**Kick-off: wooden studio easel**

We are adding a floor-standing wooden easel for painters who work at home or in small rented studios. They also want to leave finished pictures on show on it. Our folding easels wobble under large canvases, and crank easels cost more than these buyers will pay. Plan for 300 a year.

**What it must hold**
- Canvases up to 1,400 mm high and 10 kg.
- Three depths: panels up to 5 mm, standard canvases up to 20 mm, deep canvases of 38 mm. The top edge must be kept from falling forward.

**How it is used**
- One painter adjusts it by hand, without tools, and its feet stay where they are on the floor.
- The canvas's lower edge can be set at any height from 200 to 1,200 mm above the floor.
- The canvas leans from upright to at least 12 degrees back.
- With a 10 kg canvas anywhere in that range, it must not tip over when the floor slopes 8 degrees in any direction. Old studio floors are bad, and people lean on easels.

**Where it lives**
- Heated rooms, from about 35% humidity in winter to 65% in summer. The adjustments must not jam in either season.
- Frame joints will loosen as timber dries. The owner must be able to tighten them with ordinary hand tools.

**Size and mass**
- It is carried upright through doorways 2,000 mm high and 760 mm wide.
- It takes no more than 800 mm of floor from front to back.
- One person carries it: 10 kg at most.

**Cost**
- €150 to make, including materials, bought parts and labour.

Processes and suppliers are open. I would like a layout with the tipping and holding loads worked out before we cut timber.

# The design

Two loads matter. The first is 10 kg, about 100 N, pulling a canvas support down for months at a time. The second is the same 10 kg held high, trying to tip the easel over. Strength in the timber should follow easily: even all 100 N on one end of the 60 x 20 mm shelf, 270 mm out from its block, gives 27,000/4,000 = 7 N/mm², about a tenth of mahogany's bending strength.

**Standing still with a high canvas**

A three-legged easel would use the least wood. Its lean is set by moving the rear foot, though, so a loaded easel has to be shifted across the floor, and the brief rules that out. I choose a base that stays put, with a frame hinged to it. Two skids are joined by two rails. On them stands an H-shaped frame of two uprights, a top rail and a bottom rail, with a tall mast in the middle. Two braces prop it from behind.

The skids are 710 mm long and reach 165 mm in front of the frame. The worst forward case has the canvas's lower edge at 1,200 mm and the frame at plumb. Easel and canvas then have their centre of gravity about 1,020 mm up and 173 mm behind the front pads: arctan(173/1,020) = 9.6 degrees. Skids 30 mm shorter at the front would leave 8.0 degrees and no margin. The longer ones take some of the painter's toe room.

**Setting the lean**

Braces with fixed tops could step along holes in the skids, but the painter would be working at floor level. I pivot the braces on the skids and let a bolt at the top of each climb a slot in its upright. A knob on the bolt squeezes upright and brace together. The braces are 438 mm between centres, which gives plumb at the slots' lower ends.

The slots run up far enough for about 52 degrees, where a loaded easel falls over. A 5 x 40 screw across each slot therefore stops the bolt at 16.3 degrees. Safety at that end rests on these screws.

At that stop, a high canvas and the frame pull back with about 43 N m about the hinges. The braces' line passes 248 mm from the hinges, so they push with 43/0.248 = 173 N. About 114 N of that lies along the slots, or 57 N a side. A floor sloping 8 degrees backward raises this to about 88 N a side. Fingers give a knob 0.5 N m, so an M6 thread pulls 0.5/(0.26 x 0.006) = 320 N. With friction of 0.3 under the brass washer and 0.15 under the nylon one, each side holds about 144 N.

**A support that stays where it is put**

A toothed rack would hold positively, but only in steps, and the brief wants any height. A crank and screw needs a metre of travel and would use up much of the €150. I use friction. The shelf is fixed to a block that straddles the mast, and a thumb screw pulls a steel nut against the back of a T-slot's lips. Lips of timber are squeezed between nut and block, so both faces grip: 320 x (0.35 + 0.25) = 192 N, against 107 N of canvas and slider.

An aluminium track would be harder wearing, but a T-slot routed in the mast costs two cutter passes and no bought part. The lips are 9 mm thick. Each takes 160 N about 3.25 mm from its root over the nut's 36 mm length: 520/486 = 1.1 N/mm² across the grain. At 4 mm it would be 5.4 N/mm², about where the wood splits.

The mast is 57 x 30 mm and 1,760 mm long. The slot is open at the top, where the sliders go on. The top clamp uses the same block upside down, with a lip stepped underneath for the three canvas depths. The block's cheeks stay behind the mast's front face, so they pass behind the canvas. The mast stands 1 mm proud of the frame, so the shelf clears the uprights. The top rail is set back to let the cheeks pass, while the bottom rail comes forward and stops the shelf.

**Timber that moves**

Beech is cheaper, but over 5% of moisture change a 57 mm mast in beech swells by about 57 x 5 x 0.4% = 1.1 mm. Mahogany moves about half as much. I choose mahogany throughout and give the blocks 1.0 mm of play in all. The cost is a shelf that can be clamped 1 in 80 out of level, about 4 mm at each end, unless the painter looks.

The knobs squeeze timber too: 34 mm of it at a slider, 54 mm at a tilt lock. As it dries it shrinks by about 34 x 5 x 0.2% = 0.34 mm and 0.54 mm, enough to slacken a knob on a plain washer and let the canvas drop. So under each knob I put six disc springs, 12.5 x 6.2 x 0.5 mm, stacked in series. At 320 N they are squeezed by about 1.8 mm. After the shrinkage they still pull with about 270 N at a slider and 240 N at a tilt lock. The shelf then holds 270 x 0.6 = 162 N against 107 N, and each tilt lock 240 x 0.45 = 108 N against 57 N, or 88 N on the slope. The cost is that a knob takes two turns to free.

The frame joints are stub tenons or housings that carry the shear, drawn tight by M6 bolts into barrel nuts, or by wood screws at the mast. Glue would be cheaper but could not be tightened later. The bolts under the uprights are reached through a hole in each skid, with the frame at its upright stop and a ball-ended hex key.

**Making 300 a year**

That volume pays for jigs and router programs, not for moulds or special sections. All timber is sawn, planed, routed and drilled, then stained and varnished. Routed mortises have round ends, so I make them longer than the square tenons. Housings run right across so that the cutter can pass through. The blocks' cheeks are waxed and their gripping floor stays bare. The knobs are turned from brass bar, with knurled rims. The sliding nuts are sawn from 25 x 6 mm steel bar, drilled, tapped and zinc-plated. Hinges, bolts, barrel nuts, screws, washers, disc springs and rubber pads are bought.

**Putting it together**

1. Barrel nuts go into the base rails, the skids are bolted on and the pads stuck underneath.
2. The top rail is bolted between the uprights, and the bottom rail is bolted on from below.
3. The mast is laid in its housings and screwed from behind. The stop screws and hinges follow.
4. The frame is stood on the base and the lower hinge leaves are screwed down.
5. The braces go in with their bolts, washers, springs, lock nuts and knobs.
6. Shelf and lip are glued and screwed to their blocks, then fed into the mast from the top, shelf first.

**Check against the brief**

The damper and the longer spring packs asked for below are not yet in the model that follows, and they hold up the release. Nor is the telescopic mast, which waits for the buyer's answer.

- Canvas height 1,400 mm: met. The clamp opens to 1,566 mm above the shelf.
- Canvas depths: met. The lip's steps end 6, 21 and 41 mm from the mast, at ledges 2 to 3 mm high that keep the top edge from falling forward.
- 10 kg held: met on paper at 192 N against 107 N, and at 162 N once the wood has dried. The friction values are to be tested.
- Lower edge from 200 to 1,200 mm: met for canvases up to about 490 mm high, missed for taller ones. The lowest setting is 157 mm upright and 167 mm at full lean. The clamp runs out of mast above a tall canvas, so one of 1,400 mm can be held only up to about 325 mm. Question to the buyer: must tall ones go higher? At 1,200 mm its top would be at 2,600 mm, which takes a telescopic mast and new tipping sums.
- Lean: met, from plumb to 16.3 degrees back.
- 8 degree slope: met on paper for a centred canvas held by the clamp, with 9.6 forward, about 12 backward and 15 sideways. To be tested. A 1,400 mm canvas at 1,200 mm would miss it: the centre of gravity rises to about 1,270 mm, which leaves arctan(173/1,270) = 7.8 degrees forward and about 7 backward. A telescopic mast therefore needs longer skids too.
- Adjusted by hand with the feet still: met, but for the stiff knobs and the hazard below.
- No jamming: met on paper for the sliders, with about 0.5 mm of swelling in 1.0 mm of play. Knobs tightened in winter will be stiffer to undo by summer, the tilt knobs most. Six springs go flat at 6 x 0.35 = 2.1 mm, only 0.3 mm beyond a tight knob, while the timber swells by 0.34 mm at a slider and 0.54 mm at a tilt lock. So the knobs are not shown to free by hand, and the packs need more travel before release: at 0.05 mm to spare per spring, about 7 springs at a slider and 11, on a longer bolt, at a tilt lock. Both are to be tested over a season.
- Joints tightened by the owner: met, with a hex key, a screwdriver and, for the brace pivots, a 10 mm socket spanner.
- Doorway: met, at 1,804 mm high at most and 660 mm wide.
- Floor depth: met, at 710 mm.
- Mass: met. 12.6 litres of timber at 0.6 kg plus 0.7 kg of metal is about 8.3 kg.
- €150: not costed. Timber, bought parts and labour must be priced before release. The routed slot, the one block shape for both sliders, the friction locks and the stock fasteners serve it.

One hazard remains, so safe adjustment is missed. If both tilt knobs are slack and the painter lets go, the frame falls onto the stop screws. With 10 kg on a shelf above about 1,200 mm, I estimate that this could carry the easel over. It needs a damper between frame and base that lets the frame down slowly, and a test. The damper's force, stroke and fixings have to be worked out, and it adds cost. The instructions warn the painter to hold the frame whenever both tilt knobs are slack.

design.py (build123d, millimetres) builds the pieces and their assembly, and ends with product, the parts list, where each made piece names the folder of its shop programs. Its other words: bodies: what moves as one, the first standing still; joins: how the copies of a body hold; joints: a tree, each at 0 in the pose drawn; after: joints that move first; holds_by: the pair that keeps a setting, or hand, or load; stops: copies that meet at the end of a range; loops: pins that close a linkage; order: each copy with the way it comes from, and how far; show: about six seconds of the product at work; comes_out: pulls right out; along: threaded on before the wire is fixed; carries: the load of its use; yearly: how many are made in a year; spec: the ratings, loads, sizes and flows of such a product.

FILE: design.py
"""H-frame studio easel: a leaning frame on two skids, with a shelf and a top clamp that slide on a slotted mast."""
from math import acos, atan2, degrees, hypot, sqrt

from build123d import *


WOOD = "mahogany"
LEFT, RIGHT = SIDES = -1, 1
EASE = 3  # radius on the timber's edges
FIT = 0.4  # play in tenons and housings, before varnish

# Fasteners
M6, M6_PITCH, M6_CLEAR = 6, 1, 6.6
HEAD_D, HEAD_H, KEY_AF, BOLT_THREAD = 17, 2.5, 4, 30  # M6 connector bolts with flat heads
HEAD_SEAT_D, HEAD_SEAT_DEPTH = 18, 3  # where such a head is sunk
BASE_BOLT_L, FRAME_BOLT_L, PIVOT_BOLT_L = 80, 60, 70
BARREL_D, BARREL_L, BARREL_HOLE = 10, 12, 10.2  # M6 barrel nut
BARREL_TO_TIP = 8  # how far a bolt passes its nut's axis
TIP_ROOM = 5  # holes run on past the bolts
SCREW, HINGE_SCREW, STOP_SCREW = (4, 40), (3.5, 20), (5, 40)  # wood screws, diameter and length
PILOT = 0.7  # of a wood screw's diameter
WASHER_BORE, WASHER_T, WASHER_D, WIDE_WASHER_D = 6.4, 1.6, 12, 18  # ISO 7089 and ISO 7093 for M6
SPRING_D, SPRING_BORE, SPRING_H = 12.5, 6.2, 3.3  # six disc springs in series, at the height they have under a tight knob
TENON_L, TENON_T, TENON_SHOULDER, MORTISE_DEPTH = 10, 12, 7, 11

# Base: y = 0 at the front rail's face
SPAN = 514  # between the skids, and between the uprights
SKID_W, SKID_H, SKID_FRONT, SKID_REAR, SKID_NOSE_R, SKID_EASE = 52, 40, -165, 545, 20, 4
PAD_D, PAD_H, PAD_IN = 20, 2, 15
RAIL_T, REAR_RAIL_W, REAR_RAIL_Y = 22, 40, 290
FRONT_RAIL_W = 80  # reaches behind the frame to carry the hinges
BASE_TENON_Z = -SKID_EASE / 2  # off the rail's middle, so that both shoulders bear alike on the skid's flat
KEY_HOLE_D = 6  # lets a hex key up through the skid to the upright's bolt
DECK = PAD_H + SKID_H
BASE_BOLT_Z = SKID_H - RAIL_T / 2 + BASE_TENON_Z
BASE_RAILS = [(FRONT_RAIL_W / 2, FRONT_RAIL_W), (REAR_RAIL_Y, REAR_RAIL_W)]

# Frame: z = 0 under the bottom rail, y = 0 at its face
LEAN = 5  # degrees back from plumb
FRAME_D = 48
BOTTOM_RAIL_L, BOTTOM_RAIL_H, CORNER_R, HOUSING_DEPTH = 626, 34, 5, 16
UPRIGHT_W, UPRIGHT_TOP, UPRIGHT_CHAMFER = 32, 978, 8
SLOT_TOP = 603
SLOT_W, SLOT_BOTTOM = 7, 260.5  # the slots' lower ends stop the frame at plumb
STOP_Z = 360  # a screw across each slot stops the lean at 16 degrees, well before the loaded easel would tip
TOP_RAIL_H, TOP_RAIL_Z = 30, 913
TOP_TENON_Z = EASE / 2  # toward the front, so that both shoulders bear alike on the upright's flat
MAST_W, MAST_L, MAST_CLIP_W, MAST_CLIP_H, MAST_BLEND_R, MOUTH_W, MOUTH_EASE = 57, 1760, 16, 11, 10, 14, 1.5
MAST_D, MAST_SCREW_X = 30, 19
MAST_PROUD = 1  # of the frame's face, so that the shelf clears the uprights
MOUTH_DEPTH, CHAMBER_W, CHAMBER_DEPTH = 9, 26, 9  # T-slot
UPRIGHT_X = (SPAN + UPRIGHT_W) / 2
UPRIGHT_FOOT = BOTTOM_RAIL_H - HOUSING_DEPTH
FOOT_NUT_Z = HEAD_SEAT_DEPTH + FRAME_BOLT_L - BARREL_TO_TIP
TOP_RAIL_Y = FRAME_D - RAIL_T / 2
TOP_BOLT_Y = TOP_RAIL_Y - TOP_TENON_Z
MAST_BACK = MAST_D - MAST_PROUD
MAST_SCREW_Z = BOTTOM_RAIL_H / 2, TOP_RAIL_Z

# Butt hinges behind the bottom rail
HINGE_X, HINGE_L, LEAF_W, LEAF_T, KNUCKLE_R, HINGE_PIN_D = 200, 50, 20, 2, 3, 3
LEAF_HOLE_X, LEAF_HOLE_OUT, KNUCKLE_PLAY = 15, 12, 0.1
RAIL_GAP = 1  # under the bottom rail at plumb, so that it never pries on the hinges
HINGE_Y, HINGE_Z = FRAME_D + KNUCKLE_R, DECK + KNUCKLE_R
PIN_Z = KNUCKLE_R - RAIL_GAP
HINGE_SCREW_X = [side * HINGE_X + end * LEAF_HOLE_X for side in SIDES for end in SIDES]

# Braces and tilt locks
BRACE_L, BRACE_W, BRACE_T = 438, 30, 22
PIVOT_Y, PIVOT_Z, PIVOT_HOLE = 360, PAD_H + SKID_H / 2, 6.2
LOCK_NUT_AF, LOCK_NUT_HEX, LOCK_NUT_H = 10, 5.2, 7  # ISO 7040 M6
NUT_WELL_D, NUT_WELL_DEPTH = 20, 16  # takes the lock nut and a socket
DRIVE_FIT = 0.2  # the tilt bolt is this much larger than its seat in the brace
CUP_D, CUP_H = 14, 3  # head of an ISO 8678 M6 bolt
TILT_BOLT_L, TILT_BOLT_THREAD, NECK_W, NECK_L, NECK_R = 70, 18, 6.3, 3, 1.5
TILT_KNOB_D, TILT_KNOB_L, TILT_KNOB_DOME, KNOB_EASE = 24, 15, 1.5, 1.5
BRACE_X = SPAN / 2 - WASHER_T - BRACE_T
TILT_WASHER_X = SPAN / 2 + UPRIGHT_W
TILT_SPRING_X = TILT_WASHER_X + 2 * WASHER_T  # a brass washer keeps the springs' edge off the nylon one
NUT_SEAT_X = SPAN / 2 + SKID_W - NUT_WELL_DEPTH

# Sliders: y = 0 on the floor of the block's channel, z = 0 on the face that meets the canvas
SHELF_Z, CLAMP_Z = 578, 926
BLOCK_W, BLOCK_H, CHEEK_T, KNOB_FROM_END = 120, 80, 14, 19
BLOCK_T, LIP_D, BOARD_SCREW_X, BOARD_SCREW_Z = 25, 55, 44, -14
SIDE_PLAY = 1  # between the waxed cheeks and the mast, which swells by half of this in a damp season
CHEEK_LEAD = 3  # chamfer that lets the cheeks slip behind the canvas
BOARD_T, BOARD_CORNER_R, BOARD_EASE = 20, 10, 6
SHELF_L, SHELF_D, LIP_L = 660, 60, 152
CATCHES = [(41, 3), (21, 6), (6, 8)]  # width and depth of the steps under the lip: deep canvas, standard canvas, panel
KNOB_D, KNOB_L, KNOB_DOME = 18, 18, 3  # the rims of all knobs are knurled on the lathe and drawn plain
COLLAR_D, COLLAR_L, STUD_L, STUD_THREAD, TIP_CHAMFER = 14, 6, 46, 16, 0.7
NUT_W, NUT_L, NUT_T = 25, 36, 6  # flat bar
KNOB_Z = KNOB_FROM_END - BLOCK_H


def hole(at, along, d, depth, countersink=0):
    return {"at": at, "along": along, "d": d, "depth": depth} | ({"countersink": countersink} if countersink else {})


def pilot_hole(at, along, screw, grip):
    """For a wood screw that comes through `grip` of another piece."""
    return hole(at, along, round(PILOT * screw[0], 1), screw[1] - grip + 1)


def screw_hole(at, along, screw, grip):
    return hole(at, along, screw[0] + 0.5, grip, 2 * screw[0])


def sunk_bolt_holes(at, along, d, grip):
    """For a connector bolt whose head lies below the face, on a flat seat."""
    return [hole(at, along, HEAD_SEAT_D, HEAD_SEAT_DEPTH), hole(at, along, d, grip)]


def drill(holes):
    """Cuts a list of holes in the part that is being built."""
    for h in holes:
        with Locations(Plane(h["at"], z_dir=-Vector(h["along"]))):
            if "countersink" in h:
                CounterSinkHole(h["d"] / 2, h["countersink"] / 2, h["depth"], 90)
            else:
                Hole(h["d"] / 2, h["depth"])


def face_edges(part, axis):
    """The edges of a part's two outermost faces along an axis."""
    faces = part.faces().filter_by(axis).sort_by(axis)
    return faces[0].edges() + faces[-1].edges()


def mortise_size(rail_w):
    """A routed mortise: its round ends lie beyond the tenon's edges."""
    return rail_w - 2 * TENON_SHOULDER + TENON_T + FIT, TENON_T + FIT


def rail_nut_x(bolt_l, grip):
    return SPAN / 2 + grip - bolt_l + BARREL_TO_TIP


BASE_NUT_X, TOP_NUT_X = rail_nut_x(BASE_BOLT_L, SKID_W), rail_nut_x(FRAME_BOLT_L, UPRIGHT_W)


def skid_holes(side):
    bolts = [hole((side * SKID_W / 2, y, BASE_BOLT_Z), (-side, 0, 0), M6_CLEAR, SKID_W) for y, _ in BASE_RAILS]
    key = hole((side * (UPRIGHT_W - SKID_W) / 2, FRAME_D / 2, SKID_H), (0, 0, -1), KEY_HOLE_D, SKID_H)
    pivot = (side * SKID_W / 2, PIVOT_Y, SKID_H / 2), (-side, 0, 0)
    return bolts + [hole(*pivot, NUT_WELL_D, NUT_WELL_DEPTH), hole(*pivot, PIVOT_HOLE, SKID_W), key]


def make_skid(side):
    with BuildPart() as skid:
        with BuildSketch(), Locations((0, (SKID_FRONT + SKID_REAR) / 2)):
            RectangleRounded(SKID_W, SKID_REAR - SKID_FRONT, SKID_NOSE_R)
        extrude(amount=SKID_H)
        fillet(face_edges(skid, Axis.Z), SKID_EASE)
        with BuildSketch(Plane.YZ.offset(-side * SKID_W / 2)):
            for y, width in BASE_RAILS:
                with Locations((y, BASE_BOLT_Z)):
                    SlotOverall(*mortise_size(width))
        extrude(amount=side * MORTISE_DEPTH, mode=Mode.SUBTRACT)
        drill(skid_holes(side))
    return skid.part


def rail_holes(nut_x, tenon_z):
    depth = SPAN / 2 + TENON_L - nut_x + BARREL_TO_TIP + TIP_ROOM
    return [hole((end * (SPAN / 2 + TENON_L), 0, tenon_z), (-end, 0, 0), M6_CLEAR, depth) for end in SIDES]


def barrel_holes(nut_x, tenon_z):
    return [hole((end * nut_x, 0, -RAIL_T / 2), (0, 0, 1), BARREL_HOLE, (RAIL_T + BARREL_L) / 2 + tenon_z) for end in SIDES]


def make_rail(width, nut_x, tenon_z):
    """A tenoned rail lying flat, with the barrel nuts' holes underneath."""
    with BuildPart() as rail:
        with BuildSketch(Plane.YZ):
            RectangleRounded(width, RAIL_T, EASE)
        extrude(amount=SPAN / 2, both=True)
        with Locations((0, 0, tenon_z)):
            Box(SPAN + 2 * TENON_L, width - 2 * TENON_SHOULDER, TENON_T)
        drill(rail_holes(nut_x, tenon_z) + barrel_holes(nut_x, tenon_z))
    return rail.part


FRONT_RAIL_HOLES = [pilot_hole((x, HINGE_Y + LEAF_HOLE_OUT - FRONT_RAIL_W / 2, RAIL_T / 2), (0, 0, -1), HINGE_SCREW, LEAF_T) for x in HINGE_SCREW_X]


def make_front_rail():
    with BuildPart() as rail:
        add(make_rail(FRONT_RAIL_W, BASE_NUT_X, BASE_TENON_Z))
        drill(FRONT_RAIL_HOLES)
    return rail.part


def make_rear_rail():
    return make_rail(REAR_RAIL_W, BASE_NUT_X, BASE_TENON_Z)


MAST_SEAT = TOP_RAIL_Y - MAST_BACK
TOP_RAIL_HOLES = [screw_hole((side * MAST_SCREW_X, 0, -RAIL_T / 2), (0, 0, 1), SCREW, RAIL_T) for side in SIDES]


def make_top_rail():
    with BuildPart() as rail:
        add(make_rail(TOP_RAIL_H, TOP_NUT_X, TOP_TENON_Z))
        with Locations((0, 0, MAST_SEAT + RAIL_T / 2)):
            Box(MAST_W + FIT, TOP_RAIL_H, RAIL_T, mode=Mode.SUBTRACT)
        drill(TOP_RAIL_HOLES)
    return rail.part


FOOT_BOLT_HOLES = [h for side in SIDES for h in sunk_bolt_holes((side * UPRIGHT_X, FRAME_D / 2, 0), (0, 0, 1), M6_CLEAR, BOTTOM_RAIL_H)]
BOTTOM_RAIL_HOLES = [
    *[screw_hole((side * MAST_SCREW_X, FRAME_D, MAST_SCREW_Z[0]), (0, -1, 0), SCREW, FRAME_D - MAST_BACK) for side in SIDES],
    *[pilot_hole((x, FRAME_D, PIN_Z + LEAF_HOLE_OUT), (0, -1, 0), HINGE_SCREW, LEAF_T) for x in HINGE_SCREW_X],
]


def make_bottom_rail():
    with BuildPart() as rail:
        with BuildSketch(Plane.XZ):
            RectangleRounded(BOTTOM_RAIL_L, BOTTOM_RAIL_H, CORNER_R, align=(Align.CENTER, Align.MIN))
        extrude(amount=-FRAME_D)
        fillet(face_edges(rail, Axis.Y), EASE)
        with Locations(*[(side * UPRIGHT_X, FRAME_D / 2, BOTTOM_RAIL_H) for side in SIDES]):
            Box(UPRIGHT_W + FIT, FRAME_D, 2 * HOUSING_DEPTH, mode=Mode.SUBTRACT)
        with Locations((0, 0, BOTTOM_RAIL_H / 2)):
            Box(MAST_W + FIT, 2 * MAST_BACK, BOTTOM_RAIL_H, mode=Mode.SUBTRACT)
        drill(FOOT_BOLT_HOLES + BOTTOM_RAIL_HOLES)
    return rail.part


def upright_holes(side):
    return [
        hole((side * UPRIGHT_W / 2, TOP_BOLT_Y, TOP_RAIL_Z), (-side, 0, 0), M6_CLEAR, UPRIGHT_W),
        hole((0, FRAME_D, FOOT_NUT_Z), (0, -1, 0), BARREL_HOLE, (FRAME_D + BARREL_L) / 2),
        hole((0, FRAME_D / 2, UPRIGHT_FOOT), (0, 0, 1), M6_CLEAR, FOOT_NUT_Z + BARREL_TO_TIP + TIP_ROOM - UPRIGHT_FOOT),
        # The stop screw's thread bites in both walls of the slot, so it does not draw them together
        pilot_hole((0, FRAME_D, STOP_Z), (0, -1, 0), STOP_SCREW, 0) | {"countersink": 2 * STOP_SCREW[0]},
    ]


def make_upright(side):
    with BuildPart() as upright:
        with BuildSketch(Plane.YZ) as outline:
            with Locations((0, UPRIGHT_FOOT)):
                Rectangle(FRAME_D, UPRIGHT_TOP - UPRIGHT_FOOT, align=Align.MIN)
            chamfer(outline.vertices().group_by(Axis.Y)[-1], UPRIGHT_CHAMFER)
            fillet(outline.vertices().sort_by(Axis.Y)[2:], CORNER_R)
        extrude(amount=UPRIGHT_W / 2, both=True)
        fillet(face_edges(upright, Axis.X).sort_by(Axis.Z)[2:], EASE)
        with BuildSketch(Plane.YZ), Locations((FRAME_D / 2, (SLOT_BOTTOM + SLOT_TOP) / 2)):
            SlotCenterToCenter(SLOT_TOP - SLOT_BOTTOM, SLOT_W, rotation=90)
        extrude(amount=UPRIGHT_W / 2, both=True, mode=Mode.SUBTRACT)
        with BuildSketch(Plane.YZ.offset(-side * UPRIGHT_W / 2)), Locations((TOP_BOLT_Y, TOP_RAIL_Z)):
            SlotOverall(*mortise_size(TOP_RAIL_H), rotation=90)
        extrude(amount=side * MORTISE_DEPTH, mode=Mode.SUBTRACT)
        drill(upright_holes(side))
    return upright.part


MAST_HOLES = [pilot_hole((side * MAST_SCREW_X, MAST_D, z), (0, -1, 0), SCREW, FRAME_D - MAST_BACK) for z in MAST_SCREW_Z for side in SIDES]
MAST_OUTLINE = [(MAST_W / 2, 0), (MAST_W / 2, MAST_L - MAST_CLIP_H), (MAST_W / 2 - MAST_CLIP_W, MAST_L)]
MAST_OUTLINE += [(-x, z) for x, z in reversed(MAST_OUTLINE)]


def make_mast():
    with BuildPart() as mast:
        with BuildSketch(Plane.XZ) as outline:
            Polygon(*MAST_OUTLINE, align=None)
            fillet(outline.vertices().sort_by(Axis.Y)[2:], MAST_BLEND_R)
        extrude(amount=-MAST_D)
        fillet(face_edges(mast, Axis.Y).sort_by(Axis.Z)[2:], EASE)
        with BuildSketch() as t_slot:
            Rectangle(MAST_W, MOUTH_DEPTH, align=(Align.CENTER, Align.MAX))
            Rectangle(MOUTH_W, MOUTH_DEPTH, align=(Align.CENTER, Align.MIN))
            fillet([v for v in t_slot.vertices().group_by(Axis.Y)[1] if abs(v.X) < MOUTH_W], MOUTH_EASE)
            with Locations((0, MOUTH_DEPTH + CHAMBER_DEPTH / 2)):
                Rectangle(CHAMBER_W, CHAMBER_DEPTH)
        extrude(amount=MAST_L, mode=Mode.SUBTRACT)
        drill(MAST_HOLES)
    return mast.part


BRACE_HOLES = [*sunk_bolt_holes((0, 0, BRACE_T), (0, 0, -1), PIVOT_HOLE, BRACE_T), hole((BRACE_L, 0, BRACE_T), (0, 0, -1), M6 - DRIVE_FIT, BRACE_T)]


def make_brace():
    """Foot at the origin, inner face up. The tilt bolt's neck is driven into the square recess, so it cannot turn."""
    with BuildPart() as brace:
        with BuildSketch(), Locations((BRACE_L / 2, 0)):
            SlotCenterToCenter(BRACE_L, BRACE_W)
        extrude(amount=BRACE_T)
        fillet(face_edges(brace, Axis.Z), EASE)
        with BuildSketch(Plane.XY.offset(BRACE_T)), Locations((BRACE_L, 0)):
            RectangleRounded(NECK_W - DRIVE_FIT, NECK_W - DRIVE_FIT, NECK_R)
        extrude(amount=-NECK_L - FIT, mode=Mode.SUBTRACT)
        drill(BRACE_HOLES)
    return brace.part


BLOCK_HOLES = [
    hole((0, 0, KNOB_Z), (0, -1, 0), M6_CLEAR, BLOCK_T),
    *[screw_hole((side * BOARD_SCREW_X, CHEEK_T, BOARD_SCREW_Z), (0, -1, 0), SCREW, CHEEK_T) for side in SIDES],
]


def make_block():
    """Its cheeks straddle the mast, and the bare floor between them grips it; the shelf or the lip lies in its rebate."""
    with BuildPart() as block:
        with BuildSketch(Plane.XZ.offset(-CHEEK_T)):
            RectangleRounded(BLOCK_W, BLOCK_H, CORNER_R, align=(Align.CENTER, Align.MAX))
        extrude(amount=CHEEK_T + BLOCK_T)
        fillet(face_edges(block, Axis.Y), EASE)
        Box(MAST_W + SIDE_PLAY, CHEEK_T, BLOCK_H, align=(Align.CENTER, Align.MIN, Align.MAX), mode=Mode.SUBTRACT)
        Box(BLOCK_W, BLOCK_T, BOARD_T, align=(Align.CENTER, Align.MAX, Align.MAX), mode=Mode.SUBTRACT)
        with BuildSketch(Plane.YZ):
            Polygon((0, 0), (0, -CHEEK_LEAD), (CHEEK_LEAD, 0), align=None)
        extrude(amount=BLOCK_W / 2, both=True, mode=Mode.SUBTRACT)
        drill(BLOCK_HOLES)
    return block.part


BOARD_HOLES = [pilot_hole((side * BOARD_SCREW_X, 0, BOARD_SCREW_Z), (0, -1, 0), SCREW, CHEEK_T) for side in SIDES]


def make_board(length, depth):
    """Rounded at the front and the ends, square at the back."""
    with BuildPart() as board:
        with BuildSketch() as plan:
            Rectangle(length, depth, align=(Align.CENTER, Align.MAX))
            fillet(plan.vertices().group_by(Axis.Y)[0], BOARD_CORNER_R)
        extrude(amount=-BOARD_T)
        fillet(face_edges(board, Axis.Z).sort_by(Axis.Y)[:-2], BOARD_EASE)
        drill(BOARD_HOLES)
    return board.part


def make_shelf():
    return make_board(SHELF_L, SHELF_D)


def make_clamp_lip():
    with BuildPart() as lip:
        add(make_board(LIP_L, LIP_D))
        for width, depth in CATCHES:
            Box(LIP_L, width, depth, align=(Align.CENTER, Align.MAX, Align.MAX), mode=Mode.SUBTRACT)
    return lip.part


def make_sliding_nut():
    with BuildPart() as nut:
        with BuildSketch():
            Rectangle(NUT_W, NUT_L)
            Circle(M6 / 2, mode=Mode.SUBTRACT)
        extrude(amount=NUT_T)
    return nut.part


def dome_radius(d, rise):
    return (d * d / 4 + rise * rise) / (2 * rise)


def make_slider_knob():
    """A thumb screw with a domed head, M6."""
    r, rim = KNOB_D / 2, KNOB_L - KNOB_DOME
    with BuildPart() as knob:
        with BuildSketch(Plane.XZ) as half:
            with BuildLine():
                Polyline((0, KNOB_L), (0, -STUD_L), (M6 / 2 - TIP_CHAMFER, -STUD_L), (M6 / 2, TIP_CHAMFER - STUD_L), (M6 / 2, 0),
                         (COLLAR_D / 2, 0), (COLLAR_D / 2, COLLAR_L), (r, COLLAR_L), (r, rim))
                RadiusArc((r, rim), (0, KNOB_L), -dome_radius(KNOB_D, KNOB_DOME))
            make_face()
            fillet(half.vertices().group_by(Axis.X)[-1], KNOB_EASE)
        revolve(axis=Axis.Z)
    return knob.part


def make_tilt_knob():
    """A thumb nut, M6."""
    r, rim = TILT_KNOB_D / 2, TILT_KNOB_L - TILT_KNOB_DOME
    with BuildPart() as knob:
        with BuildSketch(Plane.XZ) as half:
            with BuildLine():
                Polyline((0, TILT_KNOB_L), (0, 0), (r, 0), (r, rim))
                RadiusArc((r, rim), (0, TILT_KNOB_L), -dome_radius(TILT_KNOB_D, TILT_KNOB_DOME))
            make_face()
            fillet(half.vertices().group_by(Axis.X)[-1], KNOB_EASE)
        revolve(axis=Axis.Z)
        Hole(M6 / 2)  # tapped right through, so that the bolt cannot bottom
    return knob.part


def make_bolt(length):
    """A connector bolt: its wide flat head bears on the wood."""
    with BuildPart() as bolt:
        Cylinder(HEAD_D / 2, HEAD_H, align=(Align.CENTER, Align.CENTER, Align.MIN))
        fillet(bolt.edges().sort_by(Axis.Z)[-1], HEAD_H / 2)
        Cylinder(M6 / 2, length, align=(Align.CENTER, Align.CENTER, Align.MAX))
        with BuildSketch(Plane.XY.offset(HEAD_H)):
            RegularPolygon(KEY_AF / 2, 6, major_radius=False)
        extrude(amount=-HEAD_H, mode=Mode.SUBTRACT)
    return bolt.part


def make_wood_screw(d, length):
    with BuildPart() as screw:
        with BuildSketch(Plane.XZ):
            Polygon((0, 0), (0, -length), (d / 2, 1.2 * d - length), (d / 2, -d / 2), (d, 0), align=None)
        revolve(axis=Axis.Z)
    return screw.part

def make_tilt_bolt():
    with BuildPart() as bolt:
        with BuildSketch(Plane.XZ):
            with BuildLine():
                Polyline((0, CUP_H), (0, -TILT_BOLT_L), (M6 / 2, -TILT_BOLT_L), (M6 / 2, 0), (CUP_D / 2, 0))
                RadiusArc((CUP_D / 2, 0), (0, CUP_H), -dome_radius(CUP_D, CUP_H))
            make_face()
        revolve(axis=Axis.Z)
        with BuildSketch():
            RectangleRounded(NECK_W, NECK_W, NECK_R)
        extrude(amount=-NECK_L)
    return bolt.part


def make_barrel_nut():
    """Thread along x, screwdriver slot at -z."""
    with BuildPart() as nut:
        Cylinder(BARREL_D / 2, BARREL_L)
        Cylinder(M6 / 2, BARREL_D, rotation=(0, 90, 0), mode=Mode.SUBTRACT)
        with Locations((0, 0, -BARREL_L / 2)):
            Box(BARREL_D, 1.2, 3, mode=Mode.SUBTRACT)
    return nut.part


def make_lock_nut():
    with BuildPart() as nut:
        with BuildSketch():
            RegularPolygon(LOCK_NUT_AF / 2, 6, major_radius=False)
        extrude(amount=LOCK_NUT_HEX)
        Cylinder(0.9 * LOCK_NUT_AF / 2, LOCK_NUT_H, align=(Align.CENTER, Align.CENTER, Align.MIN))
        Hole(M6 / 2)
    return nut.part

def make_washer(d):
    with BuildPart() as washer:
        with BuildSketch():
            Circle(d / 2)
            Circle(WASHER_BORE / 2, mode=Mode.SUBTRACT)
        extrude(amount=WASHER_T)
    return washer.part


def make_spring_pack():
    """Disc springs, drawn as a plain sleeve."""
    with BuildPart() as pack:
        with BuildSketch():
            Circle(SPRING_D / 2)
            Circle(SPRING_BORE / 2, mode=Mode.SUBTRACT)
        extrude(amount=SPRING_H)
    return pack.part


def make_pad():
    with BuildPart() as pad:
        Cone(PAD_D / 2 - 1.6, PAD_D / 2, PAD_H, align=(Align.CENTER, Align.CENTER, Align.MAX))
    return pad.part


def make_hinge_leaf(with_pin):
    """Half of a five-knuckle butt hinge: pin along x, leaf toward +y."""
    pitch = HINGE_L / 5
    with BuildPart() as leaf:
        with BuildSketch(Plane.YZ):
            Circle(KNUCKLE_R)
            with Locations((0, -KNUCKLE_R)):
                Rectangle(LEAF_W, LEAF_T, align=Align.MIN)
        extrude(amount=HINGE_L / 2, both=True)
        with GridLocations(2 * pitch, 0, 2 if with_pin else 3, 1):
            Box(pitch + KNUCKLE_PLAY, 2 * (KNUCKLE_R + KNUCKLE_PLAY), 2 * KNUCKLE_R, mode=Mode.SUBTRACT)
        if with_pin:
            Cylinder(HINGE_PIN_D / 2, HINGE_L, rotation=(0, 90, 0))
        else:
            Cylinder((HINGE_PIN_D + KNUCKLE_PLAY) / 2, HINGE_L, rotation=(0, 90, 0), mode=Mode.SUBTRACT)
        drill([screw_hole((end * LEAF_HOLE_X, LEAF_HOLE_OUT, LEAF_T - KNUCKLE_R), (0, 0, -1), HINGE_SCREW, LEAF_T) for end in SIDES])
    return leaf.part


# Places
HINGE = Pos(0, HINGE_Y, HINGE_Z)
FRAME = HINGE * Rot(-LEAN, 0, 0) * Pos(0, -HINGE_Y, -PIN_Z)
SHELF = FRAME * Pos(0, -MAST_PROUD, SHELF_Z)
CLAMP = FRAME * Pos(0, -MAST_PROUD, CLAMP_Z) * Rot(0, 180, 0)
SLIDERS = SHELF, CLAMP
TO_FRONT, TO_BACK, DOWN = Rot(90, 0, 0), Rot(-90, 0, 0), Rot(180, 0, 0)  # where a part's +z points
SPRING_SEAT = Pos(0, -BLOCK_T - WASHER_T, KNOB_Z) * TO_FRONT
KNOB_SEAT = SPRING_SEAT * Pos(0, 0, SPRING_H)
UP, BACK = FRAME.z_axis.direction, FRAME.y_axis.direction

pivot = (FRAME.inverse() * Pos(0, PIVOT_Y, PIVOT_Z)).position
TILT_BOLT = (FRAME * Pos(0, FRAME_D / 2, pivot.Z + sqrt(BRACE_L**2 - (pivot.Y - FRAME_D / 2) ** 2))).position
BRACE_WAY = TILT_BOLT - Vector(0, PIVOT_Y, PIVOT_Z)


def on_tilt_bolt(side, x, facing=1):
    """On a tilt bolt's axis, x from the middle, with +z outward (or inward)."""
    return Location(Plane(TILT_BOLT + (side * x, 0, 0), BRACE_WAY, (facing * side, 0, 0)))


def on_pivot(side, x, facing=1):
    """The same, on a brace's pivot."""
    return Location(Plane((side * x, PIVOT_Y, PIVOT_Z), BRACE_WAY, (facing * side, 0, 0)))


def lean_at(bolt_z):
    """The frame's lean with the bolts at this height in the slots: the triangle hinge, pivot, bolt."""
    arm = FRAME_D / 2 - HINGE_Y, bolt_z - PIN_Z
    foot = PIVOT_Y - HINGE_Y, PIVOT_Z - HINGE_Z
    corner = acos((hypot(*arm) ** 2 + hypot(*foot) ** 2 - BRACE_L**2) / (2 * hypot(*arm) * hypot(*foot)))
    return degrees(atan2(arm[1], arm[0]) - atan2(foot[1], foot[0]) - corner)


if __name__ == "__main__":
    brace, block, sliding_nut = make_brace(), make_block(), make_sliding_nut()
    slider_knob, tilt_knob, tilt_bolt = make_slider_knob(), make_tilt_knob(), make_tilt_bolt()
    base_bolt, frame_bolt, barrel_nut = make_bolt(BASE_BOLT_L), make_bolt(FRAME_BOLT_L), make_barrel_nut()
    pivot_bolt, lock_nut = make_bolt(PIVOT_BOLT_L), make_lock_nut()
    screw, hinge_screw, stop_screw = make_wood_screw(*SCREW), make_wood_screw(*HINGE_SCREW), make_wood_screw(*STOP_SCREW)
    washer, wide_washer, pad = make_washer(WASHER_D), make_washer(WIDE_WASHER_D), make_pad()
    spring_pack = make_spring_pack()
    fixed_leaf, moving_leaf = make_hinge_leaf(True), make_hinge_leaf(False)
    skid_x, rail_z, bolt_z = (SPAN + SKID_W) / 2, DECK - RAIL_T / 2, PAD_H + BASE_BOLT_Z
    top_rail = FRAME * Pos(0, TOP_RAIL_Y, TOP_RAIL_Z) * TO_FRONT
    assembly = Compound(children=[
        Pos(-skid_x, 0, PAD_H) * make_skid(LEFT),  # Left skid-1
        Pos(skid_x, 0, PAD_H) * make_skid(RIGHT),  # Right skid-1
        Pos(0, FRONT_RAIL_W / 2, rail_z) * make_front_rail(),  # Front rail-1
        Pos(0, REAR_RAIL_Y, rail_z) * make_rear_rail(),  # Rear rail-1
        *[Pos(s * (SPAN / 2 + SKID_W), y, bolt_z) * Rot(0, s * 90, 0) * base_bolt for s in SIDES for y, _ in BASE_RAILS],  # Base bolt
        *[Pos(s * BASE_NUT_X, y, bolt_z) * barrel_nut for s in SIDES for y, _ in BASE_RAILS],  # Barrel nut
        *[Pos(s * skid_x, y, PAD_H) * pad for s in SIDES for y in (SKID_FRONT + PAD_IN, SKID_REAR - PAD_IN)],  # Foot pad
        FRAME * make_bottom_rail(),  # Bottom rail-1
        FRAME * Pos(-UPRIGHT_X, 0, 0) * make_upright(LEFT),  # Left upright-1
        FRAME * Pos(UPRIGHT_X, 0, 0) * make_upright(RIGHT),  # Right upright-1
        top_rail * make_top_rail(),  # Top rail-1
        FRAME * Pos(0, -MAST_PROUD, 0) * make_mast(),  # Mast-1
        *[top_rail * Pos(s * (SPAN / 2 + UPRIGHT_W), 0, TOP_TENON_Z) * Rot(0, s * 90, 0) * frame_bolt for s in SIDES],  # Frame bolt
        *[FRAME * Pos(s * UPRIGHT_X, FRAME_D / 2, HEAD_SEAT_DEPTH) * DOWN * frame_bolt for s in SIDES],  # Frame bolt
        *[top_rail * Pos(s * TOP_NUT_X, 0, TOP_TENON_Z) * barrel_nut for s in SIDES],  # Barrel nut
        *[FRAME * Pos(s * UPRIGHT_X, FRAME_D / 2, FOOT_NUT_Z) * TO_FRONT * Rot(0, 0, 90) * barrel_nut for s in SIDES],  # Barrel nut
        *[FRAME * Pos(s * MAST_SCREW_X, FRAME_D, z) * TO_BACK * screw for z in MAST_SCREW_Z for s in SIDES],  # Mast screw
        *[FRAME * Pos(s * UPRIGHT_X, FRAME_D, STOP_Z) * TO_BACK * stop_screw for s in SIDES],  # Stop screw
        *[Pos(s * HINGE_X, 0, 0) * HINGE * fixed_leaf for s in SIDES],  # Base leaf
        *[Pos(s * HINGE_X, 0, 0) * HINGE * Rot(-90 - LEAN, 0, 180) * moving_leaf for s in SIDES],  # Frame leaf
        *[Pos(x, HINGE_Y + LEAF_HOLE_OUT, DECK + LEAF_T) * hinge_screw for x in HINGE_SCREW_X],  # Hinge screw
        *[FRAME * Pos(x, FRAME_D + LEAF_T, PIN_Z + LEAF_HOLE_OUT) * TO_BACK * hinge_screw for x in HINGE_SCREW_X],  # Hinge screw
        *[on_pivot(s, BRACE_X + BRACE_T, -1) * brace for s in SIDES],  # Brace
        *[on_pivot(s, BRACE_X + HEAD_SEAT_DEPTH, -1) * pivot_bolt for s in SIDES],  # Pivot bolt
        *[on_pivot(s, NUT_SEAT_X) * washer for s in SIDES],  # Pivot washer
        *[on_pivot(s, NUT_SEAT_X + WASHER_T) * lock_nut for s in SIDES],  # Lock nut
        *[on_pivot(s, BRACE_X + BRACE_T) * wide_washer for s in SIDES],  # Brace washer
        *[on_tilt_bolt(s, BRACE_X + BRACE_T) * wide_washer for s in SIDES],  # Brace washer
        *[on_tilt_bolt(s, BRACE_X, -1) * tilt_bolt for s in SIDES],  # Tilt bolt
        *[on_tilt_bolt(s, TILT_WASHER_X) * wide_washer for s in SIDES],  # Slide washer
        *[on_tilt_bolt(s, TILT_SPRING_X + SPRING_H) * tilt_knob for s in SIDES],  # Tilt knob
        SHELF * make_shelf(),  # Shelf-1
        CLAMP * make_clamp_lip(),  # Clamp lip-1
        *[slider * block for slider in SLIDERS],  # Block
        *[slider * Pos(s * BOARD_SCREW_X, CHEEK_T, BOARD_SCREW_Z) * TO_BACK * screw for slider in SLIDERS for s in SIDES],  # Block screw
        *[slider * Pos(0, -BLOCK_T, KNOB_Z) * TO_FRONT * wide_washer for slider in SLIDERS],  # Knob washer
        *[on_tilt_bolt(s, TILT_WASHER_X + WASHER_T) * wide_washer for s in SIDES],  # Knob washer
        *[slider * SPRING_SEAT * spring_pack for slider in SLIDERS],  # Spring pack
        *[on_tilt_bolt(s, TILT_SPRING_X) * spring_pack for s in SIDES],  # Spring pack
        *[slider * KNOB_SEAT * slider_knob for slider in SLIDERS],  # Slider knob
        *[slider * Pos(0, MOUTH_DEPTH, KNOB_Z) * TO_BACK * sliding_nut for slider in SLIDERS],  # Sliding nut
    ])


def copies(name, *numbers):
    return [f"{name}-{n}" for n in numbers]


def thread(male, start, end):
    return [{"male": male, "d": M6, "pitch": M6_PITCH, "from": start, "to": end}]


def connector_bolt(length):
    return {"bought": f"connector bolt M6x{length}, flat head {HEAD_D}, hex socket", "material": "steel", "finish": "zinc steel",
            "threads": thread(True, [0, 0, BOLT_THREAD - length], [0, 0, -length])}


def put(what, way, travel):
    return {"put": what, "from": way, "travel": travel}


def knob_joint(name, on, place, turns):
    return {"name": name, "type": "screw", "on": on, "moves": name, "at": place.position, "axis": place.z_axis.direction,
            "pitch": M6_PITCH, "range": [0, 360 * turns], "comes_out": True}


def slider_steps(name, n, board, board_way):
    """A slider is built on the bench and fed into the mast from the top."""
    return [{"group": name, "steps": [
        {"put": [f"Block-{n}"]}, put([board], board_way, 30), put(copies("Block screw", 2 * n - 1, 2 * n), BACK, 45),
        put([f"Knob washer-{n}"], -BACK, 10), put([f"Spring pack-{n}"], -BACK, 10), put([f"Slider knob-{n}"], -BACK, 50), put([f"Sliding nut-{n}"], BACK, 15),
    ]}, put([f"@{name}"], UP, MAST_L - SHELF_Z + BLOCK_H + 10)]


def brace_steps(side, n):
    inward, outward = [-side, 0, 0], [side, 0, 0]
    return [{"group": f"brace {n}", "steps": [
        {"put": [f"Brace-{n}"]}, put([f"Tilt bolt-{n}", f"Pivot bolt-{n}"], inward, 80),
        put(copies("Brace washer", n, n + 2), outward, 60),
    ]}, put([f"@brace {n}"], inward, 60), put([f"Slide washer-{n}", f"Pivot washer-{n}"], outward, 20),
        put([f"Knob washer-{n + 2}"], outward, 20), put([f"Spring pack-{n + 2}"], outward, 20),
        put([f"Tilt knob-{n}", f"Lock nut-{n}"], outward, 20)]


BOLT_TRAVEL = SLOT_BOTTOM - (SLOT_W - M6) / 2, STOP_Z - (STOP_SCREW[0] + M6) / 2
TILT_RANGE = [lean_at(z) - LEAN for z in BOLT_TRAVEL]
LOWEST, HIGHEST = BOTTOM_RAIL_H + BLOCK_H, MAST_L - BLOCK_H  # the shelf on the bottom rail; the clamp flush with the mast's top
SHELF_RANGE = [LOWEST - SHELF_Z, HIGHEST - SHELF_Z]  # up to the clamp; once that is taken off, the shelf too leaves by the top
CLAMP_RANGE = [LOWEST - CLAMP_Z, MAST_L - CLAMP_Z]
SLIDERS_FREE = {"shelf knob": 720, "clamp knob": 720}  # two turns let the springs out
TIMBER = {"material": WOOD, "finish": "rosewood"}  # a dark red-brown stain under the varnish
BRASS = {"material": "brass C360", "finish": "brass"}
BRASS_WASHER = {"bought": "brass washer ISO 7093, 6.4 x 18 x 1.6", "material": "brass", "finish": "brass"}
HINGE_PART = {"bought": "brass butt hinge 50 x 40 x 2", "material": "brass", "finish": "brass"}
FROM_LEFT, FROM_RIGHT = [-1, 0, 0], [1, 0, 0]

product = {
    "name": "H-frame studio easel",
    "yearly": 300,
    "pieces": {
        **{name: {"folder": name.lower().replace(" ", "_"), **TIMBER} for name in (
            "Left skid", "Right skid", "Front rail", "Rear rail", "Bottom rail", "Top rail", "Left upright", "Right upright",
            "Mast", "Brace", "Block", "Shelf", "Clamp lip")},
        "Slider knob": {"folder": "slider_knob", **BRASS, "threads": thread(True, [0, 0, STUD_THREAD - STUD_L], [0, 0, -STUD_L])},
        "Tilt knob": {"folder": "tilt_knob", **BRASS, "threads": thread(False, [0, 0, 0], [0, 0, TILT_KNOB_L])},
        "Sliding nut": {"folder": "sliding_nut", "material": "mild steel S235", "finish": "zinc steel", "threads": thread(False, [0, 0, 0], [0, 0, NUT_T])},
        "Base bolt": connector_bolt(BASE_BOLT_L),
        "Frame bolt": connector_bolt(FRAME_BOLT_L),
        "Barrel nut": {"bought": f"barrel nut M6, {BARREL_D} x {BARREL_L}", "material": "steel", "finish": "zinc steel",
                       "threads": thread(False, [-BARREL_D / 2, 0, 0], [BARREL_D / 2, 0, 0])},
        "Tilt bolt": {"bought": f"cup head square neck bolt ISO 8678 M6x{TILT_BOLT_L}, brass plated", "material": "steel", "finish": "brass",
                      "threads": thread(True, [0, 0, TILT_BOLT_THREAD - TILT_BOLT_L], [0, 0, -TILT_BOLT_L])},
        "Mast screw": {"bought": "WOOD %gx%g" % SCREW},
        "Block screw": {"bought": "WOOD %gx%g" % SCREW},
        "Hinge screw": {"bought": "WOOD %gx%g" % HINGE_SCREW, "finish": "brass"},
        "Stop screw": {"bought": "WOOD %gx%g" % STOP_SCREW},
        "Pivot bolt": connector_bolt(PIVOT_BOLT_L),
        "Pivot washer": {"bought": "ISO7089 M6"},
        "Lock nut": {"bought": "ISO7040 M6"},
        "Base leaf": HINGE_PART,
        "Frame leaf": HINGE_PART,
        "Knob washer": BRASS_WASHER,
        "Spring pack": {"bought": f"6 disc springs {SPRING_D} x {SPRING_BORE} x 0.5, stacked in series", "material": "steel", "finish": "zinc steel"},
        "Brace washer": BRASS_WASHER,
        "Slide washer": {"bought": "nylon washer 6.4 x 18 x 1.6", "material": "PA6", "finish": "black plastic"},
        "Foot pad": {"bought": f"FOOT {PAD_D}x{PAD_H}"},
    },
    "bodies": {
        "base": ["Left skid-1", "Right skid-1", "Front rail-1", "Rear rail-1"],
        "frame": ["Bottom rail-1", "Left upright-1", "Right upright-1", "Top rail-1", "Mast-1", *copies("Frame bolt", 1, 2, 3, 4),
                  *copies("Barrel nut", 5, 6, 7, 8), *copies("Mast screw", 1, 2, 3, 4), *copies("Stop screw", 1, 2),
                  *copies("Frame leaf", 1, 2), *copies("Hinge screw", 5, 6, 7, 8)],
        "left brace": ["Brace-1", "Tilt bolt-1", "Brace washer-3", "Slide washer-1", "Knob washer-3", "Spring pack-3"],
        "right brace": ["Brace-2", "Tilt bolt-2", "Brace washer-4", "Slide washer-2", "Knob washer-4", "Spring pack-4"],
        "shelf": ["Block-1", "Shelf-1", *copies("Block screw", 1, 2), "Knob washer-1", "Spring pack-1", "Sliding nut-1"],
        "clamp": ["Block-2", "Clamp lip-1", *copies("Block screw", 3, 4), "Knob washer-2", "Spring pack-2", "Sliding nut-2"],
        "left knob": ["Tilt knob-1"], "right knob": ["Tilt knob-2"], "shelf knob": ["Slider knob-1"], "clamp knob": ["Slider knob-2"],
    },
    "joins": [
        ["Shelf-1", "Block-1", "glue"], ["Clamp lip-1", "Block-2", "glue"],
        ["Tilt bolt-1", "Brace-1", "press"], ["Tilt bolt-2", "Brace-2", "press"],
        *[[pad, "Left skid-1", "glue"] for pad in copies("Foot pad", 1, 2)],
        *[[pad, "Right skid-1", "glue"] for pad in copies("Foot pad", 3, 4)],
    ],
    "joints": [
        {"name": "tilt", "type": "hinge", "on": "base", "moves": "frame", "at": HINGE.position, "axis": [-1, 0, 0], "range": TILT_RANGE,
         "after": {"left knob": 720, "right knob": 720}, "holds_by": ["Brace washer-3", "Left upright-1"]},  # the right side holds alike
        # The braces follow the frame through their slots and swing only as far as it leans
        *[{"name": name, "type": "hinge", "on": "base", "moves": name, "at": on_pivot(side, BRACE_X).position, "axis": [1, 0, 0]}
          for name, side in (("left brace", LEFT), ("right brace", RIGHT))],
        {"name": "shelf", "type": "slide", "on": "frame", "moves": "shelf", "at": SHELF.position, "axis": UP, "range": SHELF_RANGE,
         "after": {**SLIDERS_FREE, "clamp": HIGHEST - CLAMP_Z}, "holds_by": ["Block-1", "Mast-1"], "comes_out": True},
        {"name": "clamp", "type": "slide", "on": "frame", "moves": "clamp", "at": CLAMP.position, "axis": UP, "range": CLAMP_RANGE,
         "after": {**SLIDERS_FREE, "shelf": SHELF_RANGE[0]}, "holds_by": ["Block-2", "Mast-1"], "comes_out": True},
        knob_joint("left knob", "left brace", on_tilt_bolt(LEFT, TILT_WASHER_X), 9),
        knob_joint("right knob", "right brace", on_tilt_bolt(RIGHT, TILT_WASHER_X), 9),
        knob_joint("shelf knob", "shelf", SHELF * KNOB_SEAT, 8),
        knob_joint("clamp knob", "clamp", CLAMP * KNOB_SEAT, 8),
    ],
    "loops": [{"between": ["frame", name], "type": "slot", "at": on_tilt_bolt(side, UPRIGHT_X).position, "axis": [1, 0, 0], "along": UP}
              for name, side in (("left brace", LEFT), ("right brace", RIGHT))],
    "stops": [
        *[{"joint": "tilt", "at": TILT_RANGE[0], "between": pair} for pair in (["Tilt bolt-1", "Left upright-1"], ["Tilt bolt-2", "Right upright-1"])],
        *[{"joint": "tilt", "at": TILT_RANGE[1], "between": [f"Tilt bolt-{n}", f"Stop screw-{n}"]} for n in (1, 2)],
        {"joint": "shelf", "at": SHELF_RANGE[0], "between": ["Block-1", "Bottom rail-1"]},
        {"joint": "shelf", "at": SHELF_RANGE[1], "between": ["Shelf-1", "Clamp lip-1"]},
        {"joint": "clamp", "at": CLAMP_RANGE[0], "between": ["Clamp lip-1", "Shelf-1"]},
    ],
    "order": [
        {"put": ["Front rail-1", "Rear rail-1"]},
        put(copies("Barrel nut", 1, 2, 3, 4), [0, 0, -1], 25),
        put(["Left skid-1"], FROM_LEFT, 20), put(copies("Base bolt", 1, 2), FROM_LEFT, 90),
        put(["Right skid-1"], FROM_RIGHT, 20), put(copies("Base bolt", 3, 4), FROM_RIGHT, 90),
        put(copies("Foot pad", 1, 2, 3, 4), [0, 0, -1], 10),
        {"group": "frame", "steps": [
            {"put": ["Top rail-1"]},
            put(["Left upright-1"], FROM_LEFT, 20), put(["Right upright-1"], FROM_RIGHT, 20),
            put(copies("Barrel nut", 5, 6, 7, 8), BACK, 40),
            put(["Frame bolt-1"], FROM_LEFT, 70), put(["Frame bolt-2"], FROM_RIGHT, 70),
            put(["Bottom rail-1"], -UP, 30), put(copies("Frame bolt", 3, 4), -UP, 70),
            put(["Mast-1"], -BACK, 40), put(copies("Mast screw", 1, 2, 3, 4) + copies("Stop screw", 1, 2), BACK, 45),
            put(copies("Base leaf", 1, 2) + copies("Frame leaf", 1, 2), BACK, 20), put(copies("Hinge screw", 5, 6, 7, 8), BACK, 25),
        ]},
        put(["@frame"], [0, 0, 1], 30), put(copies("Hinge screw", 1, 2, 3, 4), [0, 0, 1], 25),
        *brace_steps(LEFT, 1), *brace_steps(RIGHT, 2),
        *slider_steps("shelf", 1, "Shelf-1", UP), *slider_steps("clamp", 2, "Clamp lip-1", -UP),
    ],
    "show": [
        {"move": SLIDERS_FREE, "seconds": 0.5},
        {"move": {"clamp": HIGHEST - CLAMP_Z}, "seconds": 1.2},
        {"move": {"shelf": 200}, "seconds": 1},
        {"move": {"clamp knob": 0, "shelf knob": 0}, "seconds": 0.5},
        {"move": {"left knob": 720, "right knob": 720}, "seconds": 0.5},
        {"move": {"tilt": TILT_RANGE[0]}, "seconds": 0.7},
        {"move": {"tilt": TILT_RANGE[1]}, "seconds": 1.3},
        {"move": {"left knob": 0, "right knob": 0}, "seconds": 0.5},
    ],
    "carries": [{"on": ["Shelf-1"], "newtons": 100}],
    "spec": {"size": [SHELF_L, SKID_REAR - SKID_FRONT, 1800], "grams": 8300},
}
